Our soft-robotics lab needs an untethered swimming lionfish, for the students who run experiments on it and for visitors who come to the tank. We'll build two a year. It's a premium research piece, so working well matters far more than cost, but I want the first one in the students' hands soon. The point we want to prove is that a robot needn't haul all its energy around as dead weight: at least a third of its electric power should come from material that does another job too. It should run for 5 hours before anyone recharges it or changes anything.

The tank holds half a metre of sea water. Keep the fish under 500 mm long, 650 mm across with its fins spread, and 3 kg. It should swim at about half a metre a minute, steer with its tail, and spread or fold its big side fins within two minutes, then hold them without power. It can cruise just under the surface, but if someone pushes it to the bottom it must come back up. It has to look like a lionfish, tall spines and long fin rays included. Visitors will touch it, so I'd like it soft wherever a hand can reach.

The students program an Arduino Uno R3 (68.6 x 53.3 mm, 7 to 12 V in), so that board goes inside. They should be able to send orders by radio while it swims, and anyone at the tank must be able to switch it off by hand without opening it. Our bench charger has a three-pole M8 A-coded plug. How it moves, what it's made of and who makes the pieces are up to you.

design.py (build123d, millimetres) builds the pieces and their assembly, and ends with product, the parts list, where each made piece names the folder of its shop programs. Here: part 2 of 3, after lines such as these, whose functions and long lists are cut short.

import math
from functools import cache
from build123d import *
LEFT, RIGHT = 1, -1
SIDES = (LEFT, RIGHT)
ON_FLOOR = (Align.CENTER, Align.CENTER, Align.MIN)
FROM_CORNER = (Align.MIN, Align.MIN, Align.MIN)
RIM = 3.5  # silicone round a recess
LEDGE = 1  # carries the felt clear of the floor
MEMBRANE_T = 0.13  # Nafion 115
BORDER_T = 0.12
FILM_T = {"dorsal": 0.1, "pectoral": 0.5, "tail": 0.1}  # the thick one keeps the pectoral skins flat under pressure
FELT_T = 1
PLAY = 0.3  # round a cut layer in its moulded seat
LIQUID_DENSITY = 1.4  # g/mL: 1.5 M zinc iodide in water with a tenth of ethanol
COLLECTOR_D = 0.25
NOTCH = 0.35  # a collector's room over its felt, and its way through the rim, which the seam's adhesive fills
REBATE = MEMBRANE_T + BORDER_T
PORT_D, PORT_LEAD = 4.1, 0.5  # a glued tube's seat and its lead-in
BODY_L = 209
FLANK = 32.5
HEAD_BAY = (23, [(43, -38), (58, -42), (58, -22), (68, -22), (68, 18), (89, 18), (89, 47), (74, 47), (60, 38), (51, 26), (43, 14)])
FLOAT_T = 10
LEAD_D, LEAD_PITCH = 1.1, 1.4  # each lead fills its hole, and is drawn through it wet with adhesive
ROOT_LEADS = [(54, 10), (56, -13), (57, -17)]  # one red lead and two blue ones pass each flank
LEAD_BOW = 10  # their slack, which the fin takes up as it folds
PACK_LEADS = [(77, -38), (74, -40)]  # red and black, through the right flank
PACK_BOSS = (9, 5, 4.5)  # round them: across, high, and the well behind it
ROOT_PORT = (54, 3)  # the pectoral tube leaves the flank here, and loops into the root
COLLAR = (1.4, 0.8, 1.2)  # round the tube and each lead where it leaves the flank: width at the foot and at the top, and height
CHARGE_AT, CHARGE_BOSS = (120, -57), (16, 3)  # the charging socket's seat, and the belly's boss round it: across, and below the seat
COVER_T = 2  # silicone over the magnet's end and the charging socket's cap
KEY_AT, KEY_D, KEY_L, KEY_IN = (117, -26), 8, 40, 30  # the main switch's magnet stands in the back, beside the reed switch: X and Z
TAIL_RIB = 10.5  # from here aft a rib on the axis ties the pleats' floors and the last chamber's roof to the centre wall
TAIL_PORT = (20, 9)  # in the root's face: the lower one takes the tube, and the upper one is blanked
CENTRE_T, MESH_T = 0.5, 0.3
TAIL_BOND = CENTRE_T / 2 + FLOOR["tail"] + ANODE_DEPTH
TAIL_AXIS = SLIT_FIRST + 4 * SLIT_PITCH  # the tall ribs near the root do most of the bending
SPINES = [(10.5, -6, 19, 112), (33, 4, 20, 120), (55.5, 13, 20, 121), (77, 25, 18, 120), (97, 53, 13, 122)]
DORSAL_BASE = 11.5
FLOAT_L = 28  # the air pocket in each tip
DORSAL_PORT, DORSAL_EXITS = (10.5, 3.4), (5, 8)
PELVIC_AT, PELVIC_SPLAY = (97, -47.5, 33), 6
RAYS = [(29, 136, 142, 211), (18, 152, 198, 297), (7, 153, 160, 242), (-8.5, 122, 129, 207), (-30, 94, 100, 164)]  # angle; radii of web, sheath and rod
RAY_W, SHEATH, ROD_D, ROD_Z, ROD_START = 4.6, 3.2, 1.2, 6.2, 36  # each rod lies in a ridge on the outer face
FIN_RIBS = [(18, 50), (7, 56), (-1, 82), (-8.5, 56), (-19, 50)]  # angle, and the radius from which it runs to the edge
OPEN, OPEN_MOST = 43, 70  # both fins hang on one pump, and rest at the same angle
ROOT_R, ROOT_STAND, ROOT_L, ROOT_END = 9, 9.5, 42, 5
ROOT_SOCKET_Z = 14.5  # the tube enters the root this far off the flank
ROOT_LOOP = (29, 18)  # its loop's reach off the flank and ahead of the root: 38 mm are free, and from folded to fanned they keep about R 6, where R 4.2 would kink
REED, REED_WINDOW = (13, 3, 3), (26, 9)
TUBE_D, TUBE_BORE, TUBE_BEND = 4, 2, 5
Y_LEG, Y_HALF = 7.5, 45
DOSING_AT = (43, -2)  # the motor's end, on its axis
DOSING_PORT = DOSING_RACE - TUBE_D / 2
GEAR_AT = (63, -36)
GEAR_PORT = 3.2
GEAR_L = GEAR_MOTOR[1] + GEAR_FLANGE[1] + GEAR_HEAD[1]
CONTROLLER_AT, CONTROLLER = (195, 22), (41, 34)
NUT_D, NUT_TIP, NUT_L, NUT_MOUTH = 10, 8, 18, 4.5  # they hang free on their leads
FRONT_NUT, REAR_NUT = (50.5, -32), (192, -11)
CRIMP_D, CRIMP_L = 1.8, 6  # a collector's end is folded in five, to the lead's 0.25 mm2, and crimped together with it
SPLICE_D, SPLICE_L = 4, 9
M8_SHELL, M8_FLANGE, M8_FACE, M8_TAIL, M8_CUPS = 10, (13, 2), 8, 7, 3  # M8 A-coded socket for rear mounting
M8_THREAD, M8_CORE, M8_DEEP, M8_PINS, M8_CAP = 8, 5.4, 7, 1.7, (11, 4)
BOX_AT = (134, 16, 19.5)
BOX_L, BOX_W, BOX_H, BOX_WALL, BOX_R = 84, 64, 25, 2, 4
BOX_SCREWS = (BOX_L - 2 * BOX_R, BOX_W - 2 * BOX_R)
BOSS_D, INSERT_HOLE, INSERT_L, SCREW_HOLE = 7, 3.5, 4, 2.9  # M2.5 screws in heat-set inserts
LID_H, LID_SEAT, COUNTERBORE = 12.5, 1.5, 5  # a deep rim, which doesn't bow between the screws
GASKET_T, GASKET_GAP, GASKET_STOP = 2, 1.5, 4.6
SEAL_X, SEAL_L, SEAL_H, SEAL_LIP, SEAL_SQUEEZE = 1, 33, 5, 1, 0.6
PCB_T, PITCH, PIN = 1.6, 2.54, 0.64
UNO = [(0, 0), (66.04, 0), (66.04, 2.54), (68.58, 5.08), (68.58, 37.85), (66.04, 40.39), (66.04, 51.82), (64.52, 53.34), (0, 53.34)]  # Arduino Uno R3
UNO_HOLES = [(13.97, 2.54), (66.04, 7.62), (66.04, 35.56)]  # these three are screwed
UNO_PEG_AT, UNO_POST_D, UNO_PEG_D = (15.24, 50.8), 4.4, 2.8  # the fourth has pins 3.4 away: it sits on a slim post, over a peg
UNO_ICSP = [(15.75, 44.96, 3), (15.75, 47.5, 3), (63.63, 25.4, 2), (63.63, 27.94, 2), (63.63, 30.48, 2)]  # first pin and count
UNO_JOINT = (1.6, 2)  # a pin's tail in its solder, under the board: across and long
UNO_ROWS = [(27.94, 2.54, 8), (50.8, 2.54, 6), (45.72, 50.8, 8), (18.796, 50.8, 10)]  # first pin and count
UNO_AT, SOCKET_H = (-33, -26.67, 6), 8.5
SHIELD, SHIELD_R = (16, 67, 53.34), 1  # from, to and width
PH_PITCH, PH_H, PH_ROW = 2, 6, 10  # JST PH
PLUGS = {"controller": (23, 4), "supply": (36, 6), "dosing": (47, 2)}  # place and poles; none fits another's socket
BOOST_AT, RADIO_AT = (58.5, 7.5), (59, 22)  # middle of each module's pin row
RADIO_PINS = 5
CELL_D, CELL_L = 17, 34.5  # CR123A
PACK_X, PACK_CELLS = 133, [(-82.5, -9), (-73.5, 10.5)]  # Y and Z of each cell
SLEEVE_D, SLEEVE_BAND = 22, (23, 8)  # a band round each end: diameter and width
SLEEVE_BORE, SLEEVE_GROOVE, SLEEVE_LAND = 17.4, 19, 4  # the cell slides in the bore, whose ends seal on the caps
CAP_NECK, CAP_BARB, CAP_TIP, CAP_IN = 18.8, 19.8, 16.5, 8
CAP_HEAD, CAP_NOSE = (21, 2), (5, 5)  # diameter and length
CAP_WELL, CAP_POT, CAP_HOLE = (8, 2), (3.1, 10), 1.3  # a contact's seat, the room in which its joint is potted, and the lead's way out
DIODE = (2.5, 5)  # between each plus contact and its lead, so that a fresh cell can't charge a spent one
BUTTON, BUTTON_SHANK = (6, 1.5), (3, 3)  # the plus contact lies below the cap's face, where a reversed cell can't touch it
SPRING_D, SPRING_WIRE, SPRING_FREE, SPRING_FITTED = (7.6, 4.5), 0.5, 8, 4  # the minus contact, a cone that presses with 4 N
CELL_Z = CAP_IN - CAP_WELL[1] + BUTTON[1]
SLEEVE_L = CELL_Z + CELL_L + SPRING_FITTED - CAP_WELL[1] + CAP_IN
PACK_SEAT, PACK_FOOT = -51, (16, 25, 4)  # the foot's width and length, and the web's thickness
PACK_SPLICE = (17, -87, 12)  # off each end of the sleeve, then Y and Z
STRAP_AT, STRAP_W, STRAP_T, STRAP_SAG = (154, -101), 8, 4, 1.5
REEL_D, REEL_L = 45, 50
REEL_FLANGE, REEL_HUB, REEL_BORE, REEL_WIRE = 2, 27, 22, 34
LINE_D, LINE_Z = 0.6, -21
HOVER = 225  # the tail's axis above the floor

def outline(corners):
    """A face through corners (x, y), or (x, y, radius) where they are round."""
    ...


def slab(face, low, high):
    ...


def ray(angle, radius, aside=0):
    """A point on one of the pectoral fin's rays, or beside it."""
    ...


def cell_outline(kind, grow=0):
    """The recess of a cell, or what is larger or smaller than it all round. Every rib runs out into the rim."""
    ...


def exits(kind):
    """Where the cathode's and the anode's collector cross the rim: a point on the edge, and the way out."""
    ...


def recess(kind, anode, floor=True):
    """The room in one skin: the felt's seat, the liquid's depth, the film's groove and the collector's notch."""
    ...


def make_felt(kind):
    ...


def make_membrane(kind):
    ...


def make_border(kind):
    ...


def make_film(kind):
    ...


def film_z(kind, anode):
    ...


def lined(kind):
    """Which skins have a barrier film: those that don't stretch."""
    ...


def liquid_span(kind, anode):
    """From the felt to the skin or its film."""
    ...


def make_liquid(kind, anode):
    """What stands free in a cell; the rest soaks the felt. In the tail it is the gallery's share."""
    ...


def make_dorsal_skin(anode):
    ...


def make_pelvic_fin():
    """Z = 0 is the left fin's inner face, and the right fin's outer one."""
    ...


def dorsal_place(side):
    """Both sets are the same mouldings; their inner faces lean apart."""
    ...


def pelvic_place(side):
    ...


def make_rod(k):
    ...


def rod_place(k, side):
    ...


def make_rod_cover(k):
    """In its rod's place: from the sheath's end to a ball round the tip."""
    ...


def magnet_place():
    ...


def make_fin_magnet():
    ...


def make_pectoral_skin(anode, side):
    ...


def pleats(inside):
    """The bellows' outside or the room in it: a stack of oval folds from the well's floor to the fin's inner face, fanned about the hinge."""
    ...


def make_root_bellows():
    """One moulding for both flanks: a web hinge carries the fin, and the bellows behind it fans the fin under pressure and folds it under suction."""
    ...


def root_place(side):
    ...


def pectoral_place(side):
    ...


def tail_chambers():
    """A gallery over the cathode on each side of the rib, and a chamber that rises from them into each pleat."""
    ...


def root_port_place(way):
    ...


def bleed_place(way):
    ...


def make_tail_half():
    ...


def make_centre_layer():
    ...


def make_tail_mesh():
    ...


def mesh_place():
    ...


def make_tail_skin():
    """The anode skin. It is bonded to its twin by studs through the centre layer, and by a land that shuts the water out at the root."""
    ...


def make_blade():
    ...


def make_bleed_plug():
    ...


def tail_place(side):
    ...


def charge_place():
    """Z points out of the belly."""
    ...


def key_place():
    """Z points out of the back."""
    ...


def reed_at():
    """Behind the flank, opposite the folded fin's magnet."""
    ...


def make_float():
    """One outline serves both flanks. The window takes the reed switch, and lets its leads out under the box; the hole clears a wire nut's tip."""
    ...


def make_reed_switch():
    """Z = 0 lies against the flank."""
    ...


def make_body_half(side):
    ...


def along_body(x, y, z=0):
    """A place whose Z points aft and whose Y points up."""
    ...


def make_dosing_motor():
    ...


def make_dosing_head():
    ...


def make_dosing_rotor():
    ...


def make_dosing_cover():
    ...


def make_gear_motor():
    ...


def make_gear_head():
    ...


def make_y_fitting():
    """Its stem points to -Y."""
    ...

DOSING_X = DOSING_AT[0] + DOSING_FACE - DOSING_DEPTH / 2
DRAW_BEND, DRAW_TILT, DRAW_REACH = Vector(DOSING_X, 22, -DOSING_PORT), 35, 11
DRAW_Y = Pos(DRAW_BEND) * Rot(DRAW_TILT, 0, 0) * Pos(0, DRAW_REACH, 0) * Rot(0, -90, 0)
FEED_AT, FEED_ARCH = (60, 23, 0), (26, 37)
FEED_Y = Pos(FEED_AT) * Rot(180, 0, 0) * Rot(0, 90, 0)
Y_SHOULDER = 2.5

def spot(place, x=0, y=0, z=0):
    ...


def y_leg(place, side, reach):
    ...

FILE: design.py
def tube_run(name, side=LEFT):
    if name == "dorsal":
        port = dorsal_place(side) * Pos(DORSAL_PORT[0], 0, DORSAL_PORT[1])
        return [y_leg(DRAW_Y, side, Y_SHOULDER), y_leg(DRAW_Y, side, Y_LEG + (3 if side == LEFT else 1.5)), spot(port, 0, -12 if side == LEFT else -4), spot(port, 0, RIM)]
    if name == "pectoral":
        return [y_leg(FEED_Y, side, Y_SHOULDER), y_leg(FEED_Y, side, 2.6 * Y_LEG), *[Vector(*ROOT_PORT, side * z) for z in (HEAD_BAY[0] - TUBE_BEND, FLANK + COLLAR[2])]]
    start, end = Vector(GEAR_AT[0] + GEAR_L, GEAR_AT[1], side * GEAR_PORT), Vector(BODY_L + RIM + LEDGE, -TAIL_PORT[0], side * TAIL_PORT[1])
    return [start, start + Vector(25, 0, 0), end - Vector(20, 0, 0), end]


def swept(path, outer, bore=0):
    with BuildPart() as tube:
        with BuildSketch(Plane(path @ 0, z_dir=path % 0)):
            Circle(outer / 2)
            if bore:
                Circle(bore / 2, mode=Mode.SUBTRACT)
        sweep(path=path)
    return tube.part


def make_tube(name, side):
    run = tube_run(name, side)
    with BuildLine() as path:
        FilletPolyline(run, radius=4 * TUBE_BEND if name == "tail" else TUBE_BEND)
        if name == "pectoral":  # the free loop, from the flank into the root
            off, ahead = ROOT_LOOP
            lead, mouth, end = [spot(root_place(side), reach, 0, ROOT_SOCKET_Z) for reach in (-ROOT_R - ahead, -ROOT_R, 0)]
            Bezier(run[-1], run[-1] + Vector(0, 0, side * off), lead, mouth)
            Line(mouth, end)
    return swept(path.wire(), TUBE_D, TUBE_BORE)


def make_pump_tube():
    """From the dorsal Y round the rollers to the pectoral Y."""
    down, up, low = [Vector(DOSING_X, DOSING_AT[1] - y, z) for y, z in ((0, -DOSING_PORT), (0, DOSING_PORT), (DOSING_PORT, 0))]
    with BuildLine() as path:
        FilletPolyline(spot(DRAW_Y, 0, -Y_SHOULDER), DRAW_BEND, down, radius=TUBE_BEND)
        ThreePointArc(down, low, up)
        FilletPolyline(up, (DOSING_X, FEED_ARCH[0], DOSING_PORT), (FEED_AT[0], FEED_ARCH[1], 0), spot(FEED_Y, 0, -Y_SHOULDER), radius=TUBE_BEND)
    return swept(path.wire(), TUBE_D, TUBE_BORE)


# Electronics


def uno_bosses():
    return [(x + UNO_AT[0], y + UNO_AT[1]) for x, y in UNO_HOLES]


def box_screws():
    return [(i * BOX_SCREWS[0] / 2, j * BOX_SCREWS[1] / 2) for i in SIDES for j in SIDES]


def box_room():
    with BuildSketch() as room:
        Rectangle(BOX_L - 2 * BOX_WALL, BOX_W - 2 * BOX_WALL)
        with Locations(*box_screws()):
            Circle(BOSS_D / 2, mode=Mode.SUBTRACT)
        fillet(room.vertices(), 1)
    return room.sketch.face()


def make_box():
    with BuildPart() as box:
        with BuildSketch():
            RectangleRounded(BOX_L, BOX_W, BOX_R)
        extrude(amount=BOX_H)
        chamfer(box.edges().group_by(Axis.Z)[0], 0.6)
        add(slab(box_room(), BOX_WALL, BOX_H), mode=Mode.SUBTRACT)
        with Locations(*uno_bosses()):
            Cylinder(BOSS_D / 2, UNO_AT[2], align=ON_FLOOR)
        with Locations(Vector(UNO_PEG_AT) + Vector(UNO_AT[:2])):
            Cylinder(UNO_POST_D / 2, UNO_AT[2], align=ON_FLOOR)
            Cylinder(UNO_PEG_D / 2, UNO_AT[2] + PCB_T, align=ON_FLOOR)
        chamfer(box.edges().filter_by(GeomType.CIRCLE).filter_by(lambda edge: math.isclose(edge.radius, UNO_PEG_D / 2)).sort_by(Axis.Z)[-1], 0.4)
        with Locations(*[(x, y, UNO_AT[2]) for x, y in uno_bosses()], *[(x, y, BOX_H) for x, y in box_screws()]):
            Hole(INSERT_HOLE / 2, INSERT_L + 1)
        with Locations((SEAL_X, -BOX_W / 2, BOX_H)):
            Box(SEAL_L, 3 * BOX_WALL, 2 * SEAL_H, mode=Mode.SUBTRACT)
    return box.part


def make_lid():
    with BuildPart() as lid:
        with BuildSketch():
            RectangleRounded(BOX_L, BOX_W, BOX_R)
        extrude(amount=LID_H)
        chamfer(lid.edges().group_by(Axis.Z)[-1], 0.4)
        extrude(box_room(), LID_H - BOX_WALL, dir=(0, 0, 1), mode=Mode.SUBTRACT)
        with BuildSketch():
            with Locations(*box_screws()):  # stops that set the gasket's squeeze
                Circle(GASKET_STOP / 2)
        extrude(amount=-GASKET_GAP)
        with Locations(*[(x, y, LID_H) for x, y in box_screws()]):
            CounterBoreHole(SCREW_HOLE / 2, COUNTERBORE / 2, LID_H - LID_SEAT)
    return lid.part


def make_gasket():
    with BuildPart() as gasket:
        with BuildSketch():
            RectangleRounded(BOX_L, BOX_W, BOX_R)
            add(box_room(), mode=Mode.SUBTRACT)
            with Locations(*box_screws()):
                Circle(GASKET_STOP / 2 + 0.1, mode=Mode.SUBTRACT)
        extrude(amount=GASKET_T)
    return gasket.part


def plug_leads(name):
    """Where each lead of a plug stands along the shield."""
    x, poles = PLUGS[name]
    return [pin[0] for pin in centred_pins(x, PH_ROW, poles, PH_PITCH)]


def make_wire_seal():
    """A grommet in the box's notch, which the lid squeezes by a seventh. Y = 0 is the box's rim."""
    with BuildPart() as seal:
        with BuildSketch():
            Rectangle(SEAL_L + SEAL_SQUEEZE, SEAL_H + SEAL_SQUEEZE, align=(Align.CENTER, Align.MAX))
        extrude(amount=BOX_WALL)
        with BuildSketch(Plane.XY.offset(-SEAL_LIP), Plane.XY.offset(BOX_WALL)):
            Rectangle(SEAL_L + 2 * SEAL_LIP, SEAL_H + SEAL_LIP, align=(Align.CENTER, Align.MAX))
        extrude(amount=SEAL_LIP)
        with Locations(*[(x + UNO_AT[0] - SEAL_X, -SEAL_H / 2) for name in PLUGS for x in plug_leads(name)]):
            Hole(LEAD_D / 2 - 0.05)
    return seal.part


def row_pins(x, y, count):
    return [(x + k * PITCH, y) for k in range(count)]


def make_uno():
    with BuildPart() as uno:
        extrude(outline(UNO), PCB_T, dir=(0, 0, 1))
        with Locations(*UNO_HOLES, UNO_PEG_AT):
            Hole(1.6)
        with Locations(*[pin for row in UNO_ROWS + UNO_ICSP for pin in row_pins(*row)]):
            Cone(PIN / 2, UNO_JOINT[0] / 2, UNO_JOINT[1], align=(Align.CENTER, Align.CENTER, Align.MAX))
        for x, y, size in ((-6.2, 32.1, (16, 12, 10.9)), (-1.8, 3.3, (13.5, 9, 10.9)), (28.5, 11.5, (35.5, 10, 7.5)), (13, 24, (11.5, 4.7, 3.5)), (3, 46, (6, 6, 3.5))):
            with Locations((x, y, PCB_T)):  # USB socket, power jack, ATmega328P, crystal, reset button
                Box(*size, align=FROM_CORNER)
        with Locations((18, 9, PCB_T), (25, 9, PCB_T)):
            Cylinder(3.1, 5.5, align=ON_FLOOR)
        for x, y, count in UNO_ROWS:
            with Locations((x - PITCH / 2, y - PITCH / 2, PCB_T)):
                Box(count * PITCH, PITCH, SOCKET_H, align=FROM_CORNER)
            with Locations(*[(*pin, PCB_T + 2) for pin in row_pins(x, y, count)]):
                Box(PIN - 0.04, PIN - 0.04, SOCKET_H, align=ON_FLOOR, mode=Mode.SUBTRACT)
    return uno.part


@cache
def make_header(count):
    """2.54 mm pin header under the shield, from its first pin along X."""
    with BuildPart() as header:
        with Locations((-PITCH / 2, -PITCH / 2, -PITCH)):
            Box(count * PITCH, PITCH, PITCH, align=FROM_CORNER)
        with Locations(*[(*pin, -PITCH - 6) for pin in row_pins(0, 0, count)]):
            Box(PIN, PIN, PITCH + 9, align=ON_FLOOR)
    return header.part


def centred_pins(x, y, count, pitch):
    return [(x + (k - (count - 1) / 2) * pitch, y) for k in range(count)]


def make_shield():
    with BuildPart() as shield:
        with BuildSketch():
            with Locations((SHIELD[0], 0)):
                RectangleRounded(SHIELD[1] - SHIELD[0], SHIELD[2], SHIELD_R, align=(Align.MIN, Align.MIN))
            with Locations(*[pin for row in UNO_ROWS for pin in row_pins(*row)], *centred_pins(*BOOST_AT, 3, PITCH), *centred_pins(*RADIO_AT, RADIO_PINS, PITCH)):
                Circle(0.5, mode=Mode.SUBTRACT)
            with Locations(*[pin for x, poles in PLUGS.values() for pin in centred_pins(x, PH_ROW, poles, PH_PITCH)]):
                Circle(0.375, mode=Mode.SUBTRACT)
        extrude(amount=PCB_T)
    return shield.part


def make_module(width, length, pins, parts):
    """A small board on a pin header; parts: Y and size of what stands on it."""
    with BuildPart() as module:
        Box(pins * PITCH, PITCH, PITCH, align=ON_FLOOR)
        with Locations((0, length / 2 - PITCH / 2, PITCH)):
            Box(width, length, 1, align=ON_FLOOR)
        for y, size in parts:
            with Locations((0, y, PITCH + 1)):
                Box(*size, align=ON_FLOOR)
        with Locations(*[(*pin, -3) for pin in centred_pins(0, 0, pins, PITCH)]):
            Box(PIN, PIN, 7.5, align=ON_FLOOR)
    return module.part


def make_boost_converter():
    return make_module(8.1, 13.1, 3, [(8.5, (4, 4, 2)), (3.8, (3, 2, 1))])


def make_radio():
    return make_module(13, 27, RADIO_PINS, [(10, (6, 6, 1)), (17, (3.2, 2.5, 0.8))])


@cache
def make_socket(poles):
    with BuildPart() as socket:
        Box((poles + 1) * PH_PITCH, 4.5, PH_H, align=ON_FLOOR)
        with Locations((0, 0, 1.5)):
            Box((poles + 1) * PH_PITCH - 1, 3.5, PH_H, align=ON_FLOOR, mode=Mode.SUBTRACT)
            Box(1.4, 4.5, PH_H, align=(Align.CENTER, Align.MIN, Align.MIN), mode=Mode.SUBTRACT)  # key
        with Locations(*[(*pin, -3.4) for pin in centred_pins(0, 0, poles, PH_PITCH)]):
            Box(0.5, 0.5, 3.4, align=ON_FLOOR)
    return socket.part


@cache
def make_plug(poles):
    with BuildPart() as plug:
        with Locations((0, 0, 1.5)):
            Box((poles + 1) * PH_PITCH - 1, 3.55, PH_H - 1.5, align=ON_FLOOR)  # a friction lock
            Box(1.4, 2.25, PH_H - 1.5, align=(Align.CENTER, Align.MIN, Align.MIN))
        with Locations((0, 0, PH_H)):
            Box((poles + 1) * PH_PITCH, 4.5, 1.5, align=ON_FLOOR)
    return plug.part


def make_controller():
    """The gear pump's driver; its parts face -Z."""
    with BuildPart() as board:
        Box(*CONTROLLER, PCB_T, align=ON_FLOOR)
        for x, y, size in ((0, 7, (7, 7, 1.2)), (-11, 8, (6, 6, 5)), (11, 8, (5, 6, 1.5)), (-6, -10, (8, 4.5, 5)), (6, -10, (10, 4.5, 5))):
            with Locations((x, y)):
                Box(*size, align=(Align.CENTER, Align.CENTER, Align.MAX))
    return board.part


def make_wire_nut():
    with BuildPart() as nut:
        Cone(NUT_D / 2, NUT_TIP / 2, NUT_L, align=ON_FLOOR)
        Cone(NUT_D / 2 - 1, 1.5, NUT_L - 4, align=ON_FLOOR, mode=Mode.SUBTRACT)
    return nut.part


def make_crimp():
    with BuildPart() as crimp:
        Cylinder(CRIMP_D / 2, CRIMP_L, align=ON_FLOOR)
        Hole(LEAD_D / 2 + 0.05)
    return crimp.part


def make_splice():
    with BuildPart() as splice:
        Cylinder(SPLICE_D / 2, SPLICE_L, align=ON_FLOOR)
        fillet(splice.edges().filter_by(GeomType.CIRCLE), 0.5)
        Hole(LEAD_D)
    return splice.part


def make_charge_socket():
    """Z = 0 is the flange's seat, and the charger's plug comes from +Z."""
    with BuildPart() as socket:
        with Locations((0, 0, -M8_TAIL)):
            Cylinder(M8_SHELL / 2, M8_TAIL + M8_FACE, align=ON_FLOOR)
        Cylinder(M8_FLANGE[0] / 2, M8_FLANGE[1], align=(Align.CENTER, Align.CENTER, Align.MAX))
        with BuildSketch(Plane.XY.offset(M8_FACE)):
            Circle(M8_THREAD / 2)
            Circle(M8_CORE / 2, mode=Mode.SUBTRACT)
            with Locations((0, M8_CORE / 2)):  # keyway
                Rectangle(0.9, 0.7)
            with PolarLocations(M8_PINS, 3, 30):
                Circle(0.5)
        extrude(amount=-M8_DEEP, mode=Mode.SUBTRACT)
        with BuildSketch(Plane.XY.offset(-M8_TAIL)):
            with PolarLocations(M8_PINS, 3, 30):  # solder cups
                Circle(0.7)
        extrude(amount=-M8_CUPS)
    return socket.part


def make_socket_cap():
    """Z = 0 bears on the socket's face."""
    with BuildPart() as cap:
        Cylinder(M8_CAP[0] / 2, M8_CAP[1], align=ON_FLOOR)
        fillet(cap.edges().sort_by(Axis.Z)[-1], 1)
        with BuildSketch():
            Circle(M8_THREAD / 2)
            Circle(M8_CORE / 2 + PLAY, mode=Mode.SUBTRACT)
        extrude(amount=1 - M8_DEEP)
    return cap.part


def make_key():
    with BuildPart() as key:
        Cylinder(KEY_D / 2, KEY_L, align=ON_FLOOR)
        chamfer(key.edges().filter_by(GeomType.CIRCLE), 0.5)
    return key.part


def make_cover(bore, deep):
    """A soft cup over a hard end; Z = 0 is its mouth."""
    with BuildPart() as cover:
        Cylinder(bore / 2 + COVER_T, deep + COVER_T, align=ON_FLOOR)
        fillet(cover.edges().sort_by(Axis.Z)[-1], COVER_T - 0.5)
        Cylinder(bore / 2, deep, align=ON_FLOOR, mode=Mode.SUBTRACT)
    return cover.part


def make_screw():
    """ISO 4762 M2.5 x 6."""
    with BuildPart() as screw:
        Cylinder(2.25, 2.5, align=ON_FLOOR)
        Cylinder(1.25, 6, align=(Align.CENTER, Align.CENTER, Align.MAX))
        with BuildSketch(Plane.XY.offset(2.5)):
            RegularPolygon(1, 6, major_radius=False)
        extrude(amount=-1.4, mode=Mode.SUBTRACT)
    return screw.part


def make_insert():
    with BuildPart() as insert:
        Cylinder(INSERT_HOLE / 2, INSERT_L, align=(Align.CENTER, Align.CENTER, Align.MAX))
        Hole(1.25)
    return insert.part


# Lithium pack, strap and ballast: Z points aft, Y up and X to the fish's right


def pack_centres():
    return [(-z, y) for y, z in PACK_CELLS]


def barrels(diameter):
    first, second = pack_centres()
    with BuildSketch() as sketch:
        with Locations(first, second):
            Circle(diameter / 2)
        fillet(vertices().sort_by_distance((Vector(first) + Vector(second)) / 2)[:2], 1.5)
    return sketch.sketch.face()


def sleeve_bore():
    """A cell's room, with a lead-in and a groove at each end."""
    bore, groove, land = SLEEVE_BORE / 2, SLEEVE_GROOVE / 2, SLEEVE_LAND
    end = [(0, 0), (bore + PORT_LEAD, 0), (bore, PORT_LEAD), (bore, land), (groove, land), (groove, land + 1), (bore, CAP_IN - 1)]
    with BuildPart() as room:
        with BuildSketch(Plane.XZ):
            Polygon(*end, *[(r, SLEEVE_L - z) for r, z in reversed(end)], align=None)
        revolve()
    return room.part


@cache
def make_pack_sleeve():
    width, length, web = PACK_FOOT
    band, wide = SLEEVE_BAND
    with BuildPart() as sleeve:
        extrude(barrels(SLEEVE_D), SLEEVE_L, dir=(0, 0, 1))
        for z in (0, SLEEVE_L - wide):
            extrude(Pos(0, 0, z) * barrels(band), wide, dir=(0, 0, 1))
        with BuildSketch():
            with Locations((0, PACK_SEAT)):
                Rectangle(width, web, align=(Align.CENTER, Align.MAX))
                Rectangle(web, PACK_SEAT - PACK_CELLS[1][0], align=(Align.CENTER, Align.MAX))
        extrude(amount=length)
        with Locations(*pack_centres()):
            add(sleeve_bore(), mode=Mode.SUBTRACT)
    return sleeve.part


def make_cell():
    with BuildPart() as cell:
        with Locations((0, 0, 1.2)):
            Cylinder(CELL_D / 2, CELL_L - 1.2, align=ON_FLOOR)
        fillet(cell.edges().filter_by(GeomType.CIRCLE), 0.8)
        Cylinder(3.2, 1.2, align=ON_FLOOR)
    return cell.part


def make_cell_cap():
    """Z = 0 bears on the sleeve's end. It carries a contact and its lead, so the cells are changed by pulling the rear caps and no joint is remade."""
    (head, thick), (nose, reach), land = CAP_HEAD, CAP_NOSE, SLEEVE_LAND
    with BuildPart() as cap:
        with BuildSketch(Plane.XZ):
            Polygon((0, -thick - reach), (nose / 2, -thick - reach), (nose / 2, -thick), (head / 2, -thick), (head / 2, 0), (CAP_NECK / 2, 0),
                    (CAP_NECK / 2, land), (CAP_BARB / 2, land), (CAP_BARB / 2, land + 1), (CAP_TIP / 2, CAP_IN), (0, CAP_IN), align=None)
            fillet(vertices().filter_by_position(Axis.Y, -thick, -thick), 0.8)
        revolve()
        with Locations((0, 0, CAP_IN)):
            CounterBoreHole(CAP_POT[0] / 2, CAP_WELL[0] / 2, CAP_WELL[1], CAP_WELL[1] + CAP_POT[1])
            Hole(CAP_HOLE / 2)
    return cap.part


def make_contact_button():
    """Z = 0 lies on the floor of the cap's well."""
    with BuildPart() as button:
        Cylinder(BUTTON[0] / 2, BUTTON[1], align=ON_FLOOR)
        fillet(button.edges().sort_by(Axis.Z)[-1], 1)
        Cylinder(BUTTON_SHANK[0] / 2, BUTTON_SHANK[1], align=(Align.CENTER, Align.CENTER, Align.MAX))
    return button.part


def make_diode():
    """Z = 0 is soldered to the button's shank, and the other end to the lead."""
    with BuildPart() as diode:
        Cylinder(DIODE[0] / 2, DIODE[1], align=(Align.CENTER, Align.CENTER, Align.MAX))
    return diode.part


def make_contact_spring():
    """At its fitted length, on an eyelet like the button's shank."""
    base, top = [d / 2 for d in SPRING_D]
    with BuildPart() as spring:
        Cone(base, top, SPRING_FITTED, align=ON_FLOOR)
        with Locations((0, 0, SPRING_WIRE)):
            Cone(base - 2 * SPRING_WIRE, top - SPRING_WIRE, SPRING_FITTED - SPRING_WIRE, align=ON_FLOOR, mode=Mode.SUBTRACT)
        Cylinder(BUTTON_SHANK[0] / 2, BUTTON_SHANK[1], align=(Align.CENTER, Align.CENTER, Align.MAX))
    return spring.part


def cap_place(y, z, rear):
    """Z points into the sleeve."""
    return along_body(PACK_X + rear * SLEEVE_L, y, z) * Rot(180 * rear, 0, 0)


def pelvic_gap(y):
    """From the seam to a pelvic fin's inner face, at height y."""
    top = spot(pelvic_place(LEFT))
    return top.Z + (top.Y - y) * math.tan(math.radians(PELVIC_SPLAY))


def make_strap():
    """A band that sags a little, with its ends cut to the slope of the fins."""
    high, low = [STRAP_AT[1] + way * STRAP_T / 2 for way in SIDES]
    with BuildPart() as strap:
        with BuildSketch():
            with BuildLine():
                for y in (high, low):
                    ThreePointArc((-pelvic_gap(y), y), (0, y - STRAP_SAG), (pelvic_gap(y), y))
                for way in SIDES:
                    Line((way * pelvic_gap(high), high), (way * pelvic_gap(low), low))
            make_face()
        extrude(amount=STRAP_W, dir=(0, 0, 1))
    return strap.part


def make_reel():
    with BuildPart() as reel:
        Cylinder(REEL_HUB / 2, REEL_L)
        with Locations(*[(0, 0, way * (REEL_L - REEL_FLANGE) / 2) for way in SIDES]):
            Cylinder(REEL_D / 2, REEL_FLANGE)
        Hole(REEL_BORE / 2)
    return reel.part


def make_reel_wire():
    with BuildPart() as wire:
        Cylinder(REEL_WIRE / 2, REEL_L - 2 * REEL_FLANGE)
        Hole(REEL_HUB / 2)
    return wire.part


def make_line():
    """A loop over the strap and through the reel, about the reel's centre."""
    clear = LINE_D / 2 + 0.2
    top = HOVER - REEL_D / 2 + STRAP_AT[1] + STRAP_T / 2 - STRAP_SAG * (1 - (LINE_Z / pelvic_gap(STRAP_AT[1])) ** 2) + clear
    side = [(REEL_L / 2 + clear, REEL_BORE / 2 - clear), (REEL_L / 2 + clear, REEL_D / 2 + clear / 2), (STRAP_W / 2 + clear, top)]
    with BuildLine() as path:
        FilletPolyline([*side, *[(-x, y) for x, y in reversed(side)]], radius=1, close=True)
    return swept(path.wire(), LINE_D)


# Places in the product
FISH = Pos(0, 0, HOVER) * Location(Plane.YZ)
BOX = Pos(BOX_AT) * Rot(0, 180, 0)
ON_UNO = BOX * Pos(UNO_AT)
ON_SHIELD = ON_UNO * Pos(0, 0, 2 * PCB_T + SOCKET_H + PITCH)
REEL_AT = Pos(STRAP_AT[0] + STRAP_W / 2, REEL_D / 2 - HOVER, LINE_Z)
KINDS = ("tail", "dorsal", "pectoral")


def cell_place(kind, side):
    if kind == "tail":
        return tail_place(side) * Pos(0, 0, TAIL_BOND)
    return {"dorsal": dorsal_place, "pectoral": pectoral_place}[kind](side)


def layer_places(kind, thickness, *heights):
    """A flat layer at these heights in the left cell, then in the right one, which in the pectoral fin is a mirror image."""
    return [FISH * cell_place(kind, side) * Pos(0, 0, -z - thickness if (kind, side) == ("pectoral", RIGHT) else z) for side in SIDES for z in heights]


def felts(kind):
    return [place * make_felt(kind) for place in layer_places(kind, FELT_T, NOTCH, -REBATE - NOTCH - FELT_T)]


def membranes(kind):
    return [place * make_membrane(kind) for place in layer_places(kind, MEMBRANE_T, -REBATE)]


def borders(kind):
    return [place * make_border(kind) for place in layer_places(kind, BORDER_T, -BORDER_T)]


def films(kind):
    return [place * make_film(kind) for place in layer_places(kind, FILM_T[kind], *[film_z(kind, anode) for anode in lined(kind)])]


def filling(kind, anode):
    """Millilitres on one side of a cell's membrane, with the felt's pores, the tail's chambers and the root bellows."""
    if (kind, anode) == ("tail", False):
        return tail_chambers().volume / 1000 + cell_outline(kind).area * NOTCH / 1000
    film = make_film(kind).volume * (anode in lined(kind))
    return (recess(kind, anode).volume - film + (pleats(True).volume if (kind, anode) == ("pectoral", False) else 0)) / 1000


def liquids(kind, anode):
    low, high = liquid_span(kind, anode)
    return [place * make_liquid(kind, anode) for place in layer_places(kind, high - low, low)]


# Wiring. A run is a list of corners, each with the body that carries it
RED, BLUE, BLACK, YELLOW = "red rubber", "blue rubber", "black rubber", "yellow rubber"
NUT_SIDE = {("front", False): RIGHT, ("front", True): LEFT, ("rear", False): LEFT, ("rear", True): RIGHT}  # cathodes, anodes
RISER_X, BELLY_WAY = 183.5, (-28, 15)  # where leads climb the rear bay; Y and Z of their way past the gear pump
BAY_ENDS = (112, 160)  # between these the leads leave that way for the box
SEAL_Z, SEAL_TURNS, PLUG_ARCH = BOX_AT[2] - BOX_H + SEAL_H / 2, (-24, -9.5), 6  # Y of the bends outside and inside the seal
WEAVE_REACH, WEAVE_TURN = (120, 136, 112, 104, 88, 80), 47.5  # radii of a pectoral collector's ends, finger by finger, and of its turns
TAIL_CROSSING = TAIL_RIB - 1.5  # a tail collector crosses the axis here, on its felt and ahead of the rib's seam


def carrier(kind, side):
    return {"tail": ("tail", "right tail cell"), "pectoral": ("left fin", "right fin")}.get(kind, ("body", "body"))[side == RIGHT]


def in_cell(kind, side, x, y, z):
    return spot(cell_place(kind, side), x, y, -z if (kind, side) == ("pectoral", RIGHT) else z)


def fixed(*corners):
    return [("body", Vector(c)) for c in corners]


def cable(d, finish, run):
    """Straight between the corners, and round each at a little over three diameters."""
    names, points = zip(*[(name, spot(FISH, *at)) for name, at in run])
    legs = [b - a for a, b in zip(points, points[1:])]
    through = [(names[0], points[0], legs[0])]
    for k, (before, after) in enumerate(zip(legs, legs[1:]), 1):
        room = min(before.length * (0.95 if k == 1 else 0.49), after.length * (0.95 if k == len(legs) - 1 else 0.49))
        cut = min(room, max(3.6 * d * math.tan(math.radians(before.get_angle(after)) / 2), d))
        through += [(names[k], points[k] - before.normalized() * cut, before), (names[k], points[k] + after.normalized() * cut, after)]
    through.append((names[-1], points[-1], legs[-1]))
    return {"d": d, "finish": finish, "through": [[name, [round(v, 2) for v in at], [round(v, 3) for v in way.normalized()]] for name, at, way in through]}

def weave(kind, anode):
    """A collector's course over its felt."""
    edge, way = exits(kind)[anode]
    if kind == "dorsal":
        level = DORSAL_BASE / 2
        course = []
        for foot, rake, width, length in reversed(SPINES):
            lean, gap = math.radians(rake), (width - 2 * RIM) / 5
            for aside, top in ((gap, False), (gap, True), (-gap, True), (-gap, False)):
                y = (length - FLOAT_L - 6) * math.cos(lean) - aside * math.sin(lean) if top else level
                course.append((foot + aside / math.cos(lean) + y * math.tan(lean), y))
        return [*course[2:-1], (edge.X, 2 * DORSAL_BASE)]
    if kind == "pectoral":
        bounds = [RAYS[0][0], *[angle for angle, _ in FIN_RIBS], RAYS[-1][0]]
        course = []
        for high, low, reach in zip(bounds, bounds[1:], WEAVE_REACH):
            course += [tuple(ray((high + low) / 2 + aside, radius))[:2] for aside, radius in ((0.8, WEAVE_TURN), (0.8, reach), (-0.8, reach), (-0.8, WEAVE_TURN))]
        return [*(course if anode else course[::-1])[2:], tuple(edge - way * RIM)[:2]]
    return [(124, -14), (TAIL_CROSSING, -18), (TAIL_CROSSING, 8), (124, 8), (124, 16), (7, 22), (7, edge.Y)]


def joint_of(kind, side, anode):
    """Where a collector meets its lead: all the collector's corners, from its felt outwards, and the two ends of the crimp."""
    (edge, way), z = exits(kind)[anode], -REBATE - NOTCH / 2 if anode else NOTCH / 2
    if kind != "pectoral":
        corners, ends = [], [(*tuple(edge + way * (1 + k))[:2], z) for k in (0, CRIMP_L)]
    else:
        out, inward = edge + way * (CRIMP_D / 2 + 0.1), way.rotate(Axis.Z, -90 if anode else 90)
        corners, ends = [(out.X, out.Y, z)], [(*tuple(out + inward * (1 + k))[:2], z) for k in (0, CRIMP_L)]
    return [[in_cell(kind, side, *at) for at in group] for group in ([(*at, z) for at in weave(kind, anode)] + corners, ends)]


def electrodes():
    return [(kind, side, anode) for kind in KINDS for side in SIDES for anode in (False, True)]


def crimp_place(kind, side, anode):
    start, end = joint_of(kind, side, anode)[1]
    return FISH * Location(Plane(end, z_dir=start - end))


def into_nut(at, side):
    return fixed((*at, -3 * side), (*at, side * (NUT_MOUTH + NUT_L / 2)))


def to_front_nut(side, anode):
    return fixed((FRONT_NUT[0] + 1, -21, 5 * side)) + into_nut(FRONT_NUT, NUT_SIDE["front", anode])


def to_rear_nut(side, anode):
    nut, (y, z) = NUT_SIDE["rear", anode], BELLY_WAY
    return fixed((BAY_ENDS[1], y, side * z), (RISER_X, -20, side * z), (RISER_X, REAR_NUT[1], -3 * nut)) + into_nut(REAR_NUT, nut)


def lane(k):
    """Leads lie one above another along the belly."""
    return BELLY_WAY[0] + (k - 1) * LEAD_PITCH


def to_plug(name, pole):
    """Up through the seal, and in an arch into a plug."""
    top, (outer, inner) = spot(ON_SHIELD, plug_leads(name)[pole], PH_ROW, PH_H + 1.5), SEAL_TURNS
    return fixed((top.X, outer, SEAL_Z), (top.X, inner, SEAL_Z), (top.X, inner, top.Z - PLUG_ARCH), (top.X, top.Y, top.Z - PLUG_ARCH), top)


def collector(kind, side, anode):
    corners, (start, end) = joint_of(kind, side, anode)
    run = [(carrier(kind, side), at) for at in (*corners, start + (end - start).normalized() * (CRIMP_L - 1))]
    return cable(COLLECTOR_D, "nickel" if anode else "stainless steel", run)


def cell_leads(kind, side, anode):
    """The tail's have loops, by which their nuts and crimps are drawn out to the tool."""
    start, end = joint_of(kind, side, anode)[1]
    way = (end - start).normalized()
    first, out = end - way * 2.5, end + way * 4
    if kind == "tail":
        runs = [fixed(first, out, (200, -11, side * 14), (200, -29, side * 14), (150, -38, side * 12), (150, BELLY_WAY[0], side * BELLY_WAY[1])) + to_rear_nut(side, anode)]
    elif kind == "dorsal":
        x = 64 + anode * LEAD_PITCH
        runs = [fixed(first, out, (out.X - 7, 39, side * 16), (x, 27, side * 20), (x, -15, side * 20), (55, -19, side * 12)) + to_front_nut(side, anode)]
    else:
        runs = []
        for k, hole in enumerate(ROOT_LEADS):
            if (k > 0) == anode:
                over = [first, end + way * 1.5, in_cell(kind, side, 4, (24, -26.5, -28)[k], 6)]
                inside = [(*hole, side * 19.5), *[(61.5, 2, side * 19.5), (61, -12, side * 18)] * (k == 0)]
                runs.append([(carrier(kind, side), at) for at in over] + fixed((hole[0] - LEAD_BOW, hole[1], side * (FLANK + 12)), (*hole, side * (FLANK + 4)), *inside) + to_front_nut(side, anode))
    return [cable(LEAD_D, BLUE if anode else RED, run) for run in runs]


def splice_feet():
    """Where the lithium cells' plus leads meet, and where their minus leads meet."""
    reach, y, z = PACK_SPLICE
    return [Vector(PACK_X - reach, y, z), Vector(PACK_X + SLEEVE_L + reach, y, z)]


def pack_leads():
    """The two cells lie in parallel. Plus goes on to the shield, and minus to the front cathodes."""
    (plus, minus), (red, black), z = splice_feet(), PACK_LEADS, -BELLY_WAY[1]
    inside, above, below = [Vector(0, y, 0) for y in (SPLICE_L / 2, SPLICE_L + 5, -6)]
    bow = -FLANK - PACK_BOSS[1] - 4
    runs = [
        (RED, fixed(plus + inside, plus + above, (110, -67, 8), (104, -62, -9), (92, -60, -26), (83, -54, bow + 2), (*red, bow), (*red, z), (88, lane(0), z), (BAY_ENDS[0], lane(0), z)) + to_plug("supply", 0)),
        (BLACK, fixed(minus + inside, minus + above, (minus.X, -62, -10), (106, -63, -10), (90, -62, -28), (80, -55, bow + 1), (*black, bow), (*black, z), (59, -36, z), (59, -35, 3)) + into_nut(FRONT_NUT, NUT_SIDE["front", False])),
    ]
    for colour, foot, rear in ((RED, plus, False), (BLACK, minus, True)):
        for y, z in PACK_CELLS:
            joint, knee = [spot(cap_place(y, z, rear), z=at) for at in (CAP_IN - CAP_WELL[1] - BUTTON_SHANK[1] - DIODE[1] * (not rear), -CAP_HEAD[1] - CAP_NOSE[1] - 3 * LEAD_D)]
            runs.append((colour, fixed(joint, knee, (knee.X, (foot + below).Y, z), foot + below, foot + inside)))
    return [cable(LEAD_D, colour, run) for colour, run in runs]


def charge_leads():
    """From the socket's three cups to the foot, the middle and the head of the two banks."""
    (y, z), runs = BELLY_WAY, []
    ends = [(YELLOW, LEFT, to_rear_nut(LEFT, False)), (BLACK, RIGHT, to_rear_nut(RIGHT, True))]
    ends.append((RED, RIGHT, fixed((BAY_ENDS[0] + 3, y, -z - 2), (59, y, -z - 2), (59, -30, 3)) + into_nut(FRONT_NUT, NUT_SIDE["front", False])))
    for (colour, side, end), angle in zip(ends, (30, 270, 150)):
        cup = spot(charge_place() * Rot(0, 0, angle), M8_PINS, 0, 0.5 - M8_TAIL - M8_CUPS)
        runs.append((colour, fixed(cup, (cup.X, cup.Y + 2, side * 9), (cup.X, -35, side * 13)) + end))
    return [cable(LEAD_D, colour, run) for colour, run in runs]


def harness():
    y, z = BELLY_WAY
    tag_x, board_face, board_y = DOSING_AT[0] + 1.5, CONTROLLER_AT[0] - 5, CONTROLLER_AT[1] - 10
    runs = [
        (BLUE, into_nut(FRONT_NUT, NUT_SIDE["front", True])[::-1] + fixed((59, -30, -3), (59, y, z)) + to_rear_nut(LEFT, False)),
        (RED, into_nut(FRONT_NUT, NUT_SIDE["front", False])[::-1] + fixed((59, -32, 3), (59, lane(0), z + 2 * LEAD_PITCH), (BAY_ENDS[0], lane(0), z + 2 * LEAD_PITCH)) + to_plug("supply", 1)),  # the banks' taps
        (YELLOW, to_rear_nut(LEFT, False)[::-1] + to_plug("supply", 2)),
        (BLUE, to_rear_nut(RIGHT, True)[::-1] + to_plug("supply", 5)),
    ]
    (x, reed_y), reed_z = reed_at(), BOX_AT[2] + FLOAT_T - REED[2] / 2
    for pole, way in ((3, 1), (4, -1)):  # the reed switch's, with a loop by which its float is lifted aside
        start, aside = Vector(x + REED[0] / 2, reed_y + way * LEAD_PITCH / 2, reed_z), Vector(way * LEAD_PITCH / 2, 0, 0)
        loop = [Vector(at) + aside for at in ((x + REED[0], reed_y - 4, reed_z - 7), (x + REED[0], reed_y - 6, 12), (176, -24, 5), (176, -31, 0), (150, -27, -2))]
        runs.append((BLACK, fixed(start, start + Vector(REED[0] / 2, 0, 0) + aside, *loop) + to_plug("supply", pole)))
    for pole, (colour, way) in enumerate(((RED, 1), (BLACK, -1))):  # the peristaltic pump's tags
        tag_y, lead_z = DOSING_AT[1] + way * 9, -z - pole * LEAD_PITCH
        runs.append((colour, fixed((tag_x, tag_y, -1.25), (tag_x, tag_y, lead_z), (tag_x, -20, lead_z), (57, lane(2), lead_z), (BAY_ENDS[0], lane(2), lead_z)) + to_plug("dosing", pole)))
    for pole, colour in enumerate((RED, BLACK, YELLOW, BLUE)):  # the controller's supply, speed and direction
        pin_z = (pole - 4.5) * PH_PITCH
        runs.append((colour, fixed((board_face, board_y, pin_z), (RISER_X, board_y, pin_z), (RISER_X, lane(pole), 2 - z), (BAY_ENDS[1], lane(pole), 2 - z)) + to_plug("controller", pole)))
    for phase, colour in enumerate((RED, YELLOW, BLACK)):  # the gear pump's phases
        pin_z, nose = (phase + 2) * PH_PITCH, GEAR_AT[0] - 6
        corners = [(GEAR_AT[0], -33, pin_z - 4), (nose, -33, pin_z - 4), (nose, lane(phase), z + 2), (RISER_X, lane(phase), z + 2), (RISER_X, board_y, pin_z), (board_face, board_y, pin_z)]
        runs.append((colour, fixed(*corners)))
    return [cable(LEAD_D, colour, run) for colour, run in runs]


if __name__ == "__main__":
    tail_skin, plug, y_fitting, nut, crimp = make_tail_skin(), make_bleed_plug(), make_y_fitting(), make_wire_nut(), make_crimp()
    screw, insert, cell, cap, flank_float = make_screw(), make_insert(), make_cell(), make_cell_cap(), make_float()
    button, spring, on_well = make_contact_button(), make_contact_spring(), Pos(0, 0, CAP_IN - CAP_WELL[1])
    dosing, gear, lid_place = FISH * along_body(*DOSING_AT), FISH * along_body(*GEAR_AT), FISH * BOX * Pos(0, 0, BOX_H + GASKET_GAP)
    front_caps, rear_caps = [[FISH * cap_place(y, z, rear) for y, z in PACK_CELLS] for rear in (False, True)]
    assembly = Compound(children=[
        FISH * make_body_half(LEFT),  # Left body half-1
        FISH * make_body_half(RIGHT),  # Right body half-1
        *[FISH * Pos(0, 0, z) * flank_float for z in (BOX_AT[2], -BOX_AT[2] - FLOAT_T)],  # Flank float
        FISH * Pos(*reed_at(), BOX_AT[2] + FLOAT_T) * make_reed_switch(),  # Reed switch-1
        *[FISH * tail_place(side) * make_tail_half() for side in SIDES],  # Pleated tail half
        *[FISH * cell_place("tail", side) * tail_skin for side in SIDES],  # Tail anode skin
        *[FISH * cell_place("tail", side) * mesh_place() * make_tail_mesh() for side in SIDES],  # Tail mesh
        *[FISH * tail_place(side) * place * plug for side in SIDES for place in (root_port_place(side), bleed_place(side), bleed_place(-side))],  # Bleed plug
        FISH * Pos(BODY_L, 0, -CENTRE_T / 2) * make_centre_layer(),  # Centre layer-1
        FISH * Pos(BODY_L, 0, -CENTRE_T / 2) * make_blade(),  # Tail blade-1
        *felts("tail"),  # Tail felt
        *membranes("tail"),  # Tail membrane
        *borders("tail"),  # Tail membrane border
        *films("tail"),  # Tail barrier film
        *liquids("tail", False),  # Tail catholyte
        *liquids("tail", True),  # Tail anolyte
        *[FISH * dorsal_place(side) * make_dorsal_skin(False) for side in SIDES],  # Dorsal cathode skin
        *[FISH * dorsal_place(side) * make_dorsal_skin(True) for side in SIDES],  # Dorsal anode skin
        *felts("dorsal"),  # Dorsal felt
        *membranes("dorsal"),  # Dorsal membrane
        *borders("dorsal"),  # Dorsal membrane border
        *films("dorsal"),  # Dorsal barrier film
        *liquids("dorsal", False),  # Dorsal catholyte
        *liquids("dorsal", True),  # Dorsal anolyte
        *[FISH * pelvic_place(side) * make_pelvic_fin() for side in SIDES],  # Pelvic fin
        FISH * root_place(LEFT) * make_root_bellows(),  # Left root bellows-1
        FISH * root_place(RIGHT) * make_root_bellows(),  # Right root bellows-1
        FISH * pectoral_place(LEFT) * make_pectoral_skin(False, LEFT),  # Left pectoral cathode skin-1
        FISH * pectoral_place(LEFT) * make_pectoral_skin(True, LEFT),  # Left pectoral anode skin-1
        FISH * pectoral_place(RIGHT) * make_pectoral_skin(False, RIGHT),  # Right pectoral cathode skin-1
        FISH * pectoral_place(RIGHT) * make_pectoral_skin(True, RIGHT),  # Right pectoral anode skin-1
        FISH * pectoral_place(LEFT) * magnet_place() * make_fin_magnet(),  # Fin magnet-1
        *felts("pectoral"),  # Pectoral felt
        *membranes("pectoral"),  # Pectoral membrane
        *borders("pectoral"),  # Pectoral membrane border
        *films("pectoral"),  # Pectoral barrier film
        *liquids("pectoral", False),  # Pectoral catholyte
        *liquids("pectoral", True),  # Pectoral anolyte
        *[FISH * pectoral_place(side) * rod_place(0, side) * make_rod(0) for side in SIDES],  # First fin rod
        *[FISH * pectoral_place(side) * rod_place(1, side) * make_rod(1) for side in SIDES],  # Second fin rod
        *[FISH * pectoral_place(side) * rod_place(2, side) * make_rod(2) for side in SIDES],  # Third fin rod
        *[FISH * pectoral_place(side) * rod_place(3, side) * make_rod(3) for side in SIDES],  # Fourth fin rod
        *[FISH * pectoral_place(side) * rod_place(4, side) * make_rod(4) for side in SIDES],  # Fifth fin rod
        *[FISH * pectoral_place(side) * rod_place(0, side) * make_rod_cover(0) for side in SIDES],  # First fin rod cover
        *[FISH * pectoral_place(side) * rod_place(1, side) * make_rod_cover(1) for side in SIDES],  # Second fin rod cover
        *[FISH * pectoral_place(side) * rod_place(2, side) * make_rod_cover(2) for side in SIDES],  # Third fin rod cover
        *[FISH * pectoral_place(side) * rod_place(3, side) * make_rod_cover(3) for side in SIDES],  # Fourth fin rod cover
        *[FISH * pectoral_place(side) * rod_place(4, side) * make_rod_cover(4) for side in SIDES],  # Fifth fin rod cover
        dosing * make_dosing_motor(),  # Peristaltic pump motor-1
        dosing * make_dosing_head(),  # Peristaltic pump head-1
        dosing * make_dosing_rotor(),  # Peristaltic pump rollers-1
        dosing * make_dosing_cover(),  # Peristaltic pump cover-1
        FISH * make_pump_tube(),  # Peristaltic pump tube-1
        gear * make_gear_motor(),  # Gear pump motor-1
        gear * make_gear_head(),  # Gear pump head-1
        *[FISH * place * y_fitting for place in (DRAW_Y, FEED_Y)],  # Y fitting
        FISH * make_tube("dorsal", LEFT),  # Left dorsal tube-1
        FISH * make_tube("dorsal", RIGHT),  # Right dorsal tube-1
        FISH * make_tube("pectoral", LEFT),  # Left pectoral tube-1
        FISH * make_tube("pectoral", RIGHT),  # Right pectoral tube-1
        FISH * make_tube("tail", LEFT),  # Left tail tube-1
        FISH * make_tube("tail", RIGHT),  # Right tail tube-1
        FISH * BOX * make_box(),  # Electronics box-1
        lid_place * make_lid(),  # Box lid-1
        lid_place * Pos(0, 0, -(GASKET_T + GASKET_GAP) / 2) * make_gasket(),  # Lid gasket-1
        FISH * BOX * Pos(SEAL_X, BOX_WALL - BOX_W / 2, BOX_H) * Rot(90, 0, 0) * make_wire_seal(),  # Wire seal-1
        *[FISH * BOX * Pos(x, y, z) * insert for places, z in ((uno_bosses(), UNO_AT[2]), (box_screws(), BOX_H)) for x, y in places],  # Insert
        *[FISH * ON_UNO * Pos(x, y, PCB_T) * screw for x, y in UNO_HOLES],  # Screw
        *[lid_place * Pos(x, y, LID_SEAT) * screw for x, y in box_screws()],  # Screw
        FISH * ON_UNO * make_uno(),  # Arduino Uno-1
        FISH * ON_SHIELD * Pos(0, 0, -PCB_T) * make_shield(),  # Pump shield-1
        *[FISH * ON_SHIELD * Pos(x, y, -PCB_T) * make_header(8) for x, y, count in UNO_ROWS if count == 8],  # Eight-pin header
        FISH * ON_SHIELD * Pos(*UNO_ROWS[1][:2], -PCB_T) * make_header(6),  # Six-pin header-1
        FISH * ON_SHIELD * Pos(*UNO_ROWS[3][:2], -PCB_T) * make_header(10),  # Ten-pin header-1
        FISH * ON_SHIELD * Pos(BOOST_AT) * make_boost_converter(),  # Boost converter-1
        FISH * ON_SHIELD * Pos(RADIO_AT) * make_radio(),  # Bluetooth module-1
        FISH * ON_SHIELD * Pos(PLUGS["dosing"][0], PH_ROW) * make_socket(2),  # Two-pole socket-1
        FISH * ON_SHIELD * Pos(PLUGS["dosing"][0], PH_ROW) * make_plug(2),  # Two-pole plug-1
        FISH * ON_SHIELD * Pos(PLUGS["supply"][0], PH_ROW) * make_socket(6),  # Six-pole socket-1
        FISH * ON_SHIELD * Pos(PLUGS["supply"][0], PH_ROW) * make_plug(6),  # Six-pole plug-1
        FISH * ON_SHIELD * Pos(PLUGS["controller"][0], PH_ROW) * make_socket(4),  # Four-pole socket-1
        FISH * ON_SHIELD * Pos(PLUGS["controller"][0], PH_ROW) * make_plug(4),  # Four-pole plug-1
        FISH * along_body(*CONTROLLER_AT) * make_controller(),  # Pump controller-1
        *[FISH * Pos(*at, side * NUT_MOUTH) * Rot(90 - 90 * side, 0, 0) * nut for at in (FRONT_NUT, REAR_NUT) for side in SIDES],  # Wire nut
        *[crimp_place(*electrode) * crimp for electrode in electrodes()],  # Crimp
        *[FISH * Pos(foot) * Rot(-90, 0, 0) * make_splice() for foot in splice_feet()],  # Sealed splice
        FISH * charge_place() * make_charge_socket(),  # Charging socket-1
        FISH * charge_place() * Pos(0, 0, M8_FACE) * make_socket_cap(),  # Socket cap-1
        FISH * charge_place() * Pos(0, 0, CHARGE_BOSS[1] + PLAY) * make_cover(M8_CAP[0], M8_FACE + M8_CAP[1] - CHARGE_BOSS[1] - PLAY),  # Socket cover-1
        FISH * key_place() * make_key(),  # Magnet key-1
        FISH * key_place() * Pos(0, 0, KEY_IN + PLAY) * make_cover(KEY_D, KEY_L - KEY_IN - PLAY),  # Key cover-1
        FISH * along_body(PACK_X, 0) * make_pack_sleeve(),  # Battery sleeve-1
        *[place * Pos(0, 0, CELL_Z) * cell for place in front_caps],  # Lithium cell
        *[place * cap for place in front_caps + rear_caps],  # Cell cap
        *[place * on_well * button for place in front_caps],  # Contact button
        *[place * on_well * Pos(0, 0, -BUTTON_SHANK[1]) * make_diode() for place in front_caps],  # Blocking diode
        *[place * on_well * spring for place in rear_caps],  # Contact spring
        FISH * along_body(STRAP_AT[0], 0) * make_strap(),  # Pelvic strap-1
        FISH * REEL_AT * make_line(),  # Ballast line-1
        FISH * REEL_AT * Rot(0, 90, 0) * make_reel(),  # Ballast reel-1
        FISH * REEL_AT * Rot(0, 90, 0) * make_reel_wire(),  # Ballast wire-1
    ])

    def world(place, x=0, y=0, z=0):
        return [round(v, 3) for v in spot(FISH * place, x, y, z)]

    def toward(place, x=0, y=0, z=0):
        return [round(v, 4) for v in spot(FISH * place, x, y, z) - spot(FISH * place)]

    def made(name, material, finish, **more):
        return {name: {"folder": name.lower().replace(" ", "_"), "material": material, "finish": finish, **more}}

    def bought(name, what, material, finish, grams, **more):
        return {name: {"bought": what, "material": material, "finish": finish, "grams": grams, **more}}

    def put(copies, way=None, travel=40):
        return {"put": [copies] if isinstance(copies, str) else copies, **({"from": way, "travel": travel} if way else {})}

    def numbered(name, numbers):
        return [f"{name}-{n}" for n in numbers]

    NAME, NUMBER = {LEFT: "Left", RIGHT: "Right"}, {LEFT: 1, RIGHT: 2}
    HALF = {side: f"{NAME[side]} body half-1" for side in SIDES}
    ROOT = {side: f"{NAME[side]} root bellows-1" for side in SIDES}
    RODS = [f"{n} fin rod" for n in ("First", "Second", "Third", "Fourth", "Fifth")]
    IVORY, MILKY, SMOKY, ORANGE = "#e4e2d0 rubber", "#d2d1d2 rubber", "#c4c1c2 rubber", "#d8581a rubber"
    DOSING, GEAR = "peristaltic pump, DC motor 6 V 0.1 A, 40 mL/min", "micro gear pump, reversible brushless motor 5 V 0.25 A, 0.5 L/min"
    LIQUIDS = {"catholyte": ("zinc iodide and triiodide solution", "#7a2c12 plastic"), "anolyte": ("zinc iodide solution", "#e9e2b0 plastic")}
    TUBE, REEL = "silicone tube 2 x 4, cut to length", "reel of solder wire 100 g"

    def skins(kind, side):
        """The cathode skin and the anode skin of a cell."""
        if kind == "pectoral":
            return [f"{NAME[side]} pectoral {pole} skin-1" for pole in ("cathode", "anode")]
        return [f"{name}-{NUMBER[side]}" for name in ("Pleated tail half" if kind == "tail" else f"{kind.title()} cathode skin", f"{kind.title()} anode skin")]

    def layers(kind, side):
        n, title, count = NUMBER[side], kind.title(), len(lined(kind))
        return {"felts": numbered(f"{title} felt", (2 * n - 1, 2 * n)), "membrane": f"{title} membrane-{n}", "border": f"{title} membrane border-{n}",
                "liquids": [f"{title} {liquid}-{n}" for liquid in LIQUIDS],
                "films": dict(zip(lined(kind), numbered(f"{title} barrier film", range(count * (n - 1) + 1, count * n + 1))))}

    def layer_copies(kind, side):
        own = layers(kind, side)
        return [*own["felts"], own["membrane"], own["border"], *own["films"].values(), *own["liquids"]]

    def crimps(kind, side):
        return [f"Crimp-{electrodes().index((kind, side, anode)) + 1}" for anode in (False, True)]

    def inlays(kind, side, anode):
        """What is set into a skin once it has cooled, and the way that each comes from."""
        place = cell_place(kind, side)
        if (kind, anode) == ("tail", True):
            return {f"Tail mesh-{NUMBER[side]}": toward(place, z=-1)}
        if (kind, anode) == ("pectoral", False):
            return {f"{rod}-{NUMBER[side]}": toward(place * rod_place(k, side), z=1) for k, rod in enumerate(RODS)}
        return {"Fin magnet-1": toward(place, z=-1)} if (kind, side) == ("pectoral", LEFT) else {}

    def bleed_plugs(side):
        """In the tail's root, its upper edge and its lower edge."""
        return numbered("Bleed plug", range(3 * NUMBER[side] - 2, 3 * NUMBER[side] + 1))

    def cell_joins(kind, side):
        own, pair = layers(kind, side), skins(kind, side)
        set_in = [[pair[anode], inlay, "glue" if anode else "press"] for anode in (False, True) for inlay in inlays(kind, side, anode)]
        return [[*pair, "glue"], [own["membrane"], own["border"], "weld"], *set_in, *[[pair[anode], film, "snap"] for anode, film in own["films"].items()]]

    def skin_steps(kind, side, anode):
        """A cured skin takes its mesh, rods or magnet, and then its film."""
        skin, laid = skins(kind, side)[anode], inlays(kind, side, anode)
        opening = toward(cell_place(kind, side), z=(1 if anode else -1) * (side if kind == "pectoral" else 1))
        return [put(skin), *[put(copy, way, 150) for copy, way in laid.items()], put(layers(kind, side)["films"][anode], opening)]

    def cell_steps(kind, side):
        own, cathode = layers(kind, side), skins(kind, side)[0]
        up = toward(cell_place(kind, side), z=side if kind == "pectoral" else 1)
        name = f"{NAME[side].lower()} {kind}"
        groups = [{"group": f"{name} cathode skin", "steps": skin_steps(kind, side, False)}] if False in lined(kind) else []
        stack = [own["liquids"][1], own["felts"][1], own["membrane"], own["border"], own["felts"][0], own["liquids"][0], f"@{name} cathode skin" if groups else cathode]
        return [*groups, {"group": name, "steps": [*skin_steps(kind, side, True), *[put(copy, up) for copy in stack], put(crimps(kind, side), up)]}]

    def fin_steps(side):
        """The closed body takes these fins. The pectoral's leads and tube hang out of it with length to spare, and are joined outside."""
        name = NAME[side].lower()
        return [
            put(f"Pelvic fin-{NUMBER[side]}", toward(pelvic_place(side), y=-1)),
            put(ROOT[side], [side, 0, 0]),
            put(f"@{name} pectoral", toward(pectoral_place(side), x=1)),
            *[put(f"{rod} cover-{NUMBER[side]}", toward(pectoral_place(side) * rod_place(k, side), z=1), 110) for k, rod in enumerate(RODS)],
        ]

    into_box, out_of_box = toward(BOX, z=-1), toward(BOX, z=1)
    headers = [*numbered("Eight-pin header", (1, 2)), "Six-pin header-1", "Ten-pin header-1"]
    POLES = {"Two": 2, "Four": 4, "Six": 6}
    on_shield = ["Boost converter-1", "Bluetooth module-1", *[f"{word}-pole socket-1" for word in POLES]]
    plugs = [f"{word}-pole plug-1" for word in POLES]
    contacts = dict(zip(numbered("Cell cap", range(1, 5)), [*numbered("Contact button", (1, 2)), *numbered("Contact spring", (1, 2))]))
    cap_ways = dict(zip(contacts, (-1, -1, 1, 1)))
    dosing_parts = [f"Peristaltic pump {part}-1" for part in ("motor", "head", "rollers", "cover", "tube")]
    tubes = {name: [f"{NAME[side]} {name} tube-1" for side in SIDES] for name in ("dorsal", "pectoral", "tail")}
    tail_axis = world(Pos(BODY_L + TAIL_AXIS, 0, 0))
    fins = {side: f"{NAME[side].lower()} pectoral" for side in SIDES}
    folded, fanned = [{name: angle - OPEN for name in fins.values()} for angle in (0, OPEN_MOST)]

    def m8_thread(male, start):
        return [{"male": male, "d": M8_THREAD, "pitch": 1, "from": [0, 0, start], "to": [0, 0, start - M8_DEEP + male]}]

    product = {
        "name": "Soft robotic lionfish",
        "yearly": 2,  # a laboratory's own swimmer
        # The silicone is Shore 20 A (modulus 0.6 MPa); the root bellows and the rod covers are 30 A (1 MPa), the battery sleeve 50 A (2.5 MPa) and the bleed plugs 70 A
        "pieces": {
            **{k: v for side in SIDES for k, v in made(f"{NAME[side]} body half", "silicone", IVORY).items()},
            **made("Flank float", "foam", "white plastic"),  # rigid closed-cell polyurethane foam, 100 kg/m3, which bears 0.8 MPa
            **bought("Reed switch", "moulded reed switch 13 x 3 x 3, normally open, 10 to 15 AT, 0.5 A, with two leads", "PBT-GF30", "black plastic", 0.3),
            **bought("Fin magnet", "neodymium rod magnet N42 3 x 10, epoxy-coated", "steel", "white plastic", 0.5),
            **made("Pleated tail half", "silicone", IVORY),
            **made("Tail anode skin", "silicone", MILKY),
            **made("Tail mesh", "fabric", "white fabric"),  # polyethylene mesh
            **made("Bleed plug", "silicone", MILKY),
            **made("Centre layer", "acetal (POM)", "white plastic", flexible=True),
            **made("Tail blade", "PET", "clear", flexible=True),
            **{k: v for pole in ("cathode", "anode") for k, v in made(f"Dorsal {pole} skin", "silicone", MILKY).items()},
            **made("Pelvic fin", "silicone", MILKY),
            **{k: v for side in SIDES for pole in ("cathode", "anode") for k, v in made(f"{NAME[side]} pectoral {pole} skin", "silicone", SMOKY).items()},
            **{f"{NAME[side]} root bellows": {"folder": "root_bellows", "material": "silicone", "finish": MILKY} for side in SIDES},
            **{k: v for kind in KINDS for k, v in {
                **made(f"{kind.title()} felt", "felt", "dark grey felt"),  # graphite felt
                **made(f"{kind.title()} membrane", "PTFE", "#e8dc8a plastic", flexible=True),  # Nafion 115
                **made(f"{kind.title()} membrane border", "fabric", "white fabric"),
                **made(f"{kind.title()} barrier film", "PP", "clear", flexible=True)}.items()},
            **{f"{kind.title()} {liquid}": {"bought": what, "material": "liquid", "finish": finish, "grams": round(filling(kind, liquid == "anolyte") * LIQUID_DENSITY)}
               for kind in KINDS for liquid, (what, finish) in LIQUIDS.items()},
            **{rod: {"bought": f"carbon fibre rod 1.2 x {ends[3] - ROD_START}, tip rounded", "material": "carbon fibre", "finish": "black plastic", "grams": round((ends[3] - ROD_START) / 560, 2)} for rod, ends in zip(RODS, RAYS)},
            **{k: v for rod in RODS for k, v in made(f"{rod} cover", "silicone", SMOKY).items()},
            **bought("Peristaltic pump motor", DOSING, "steel", "zinc steel", 45),
            **bought("Peristaltic pump head", DOSING, "acetal", "white plastic", 28),
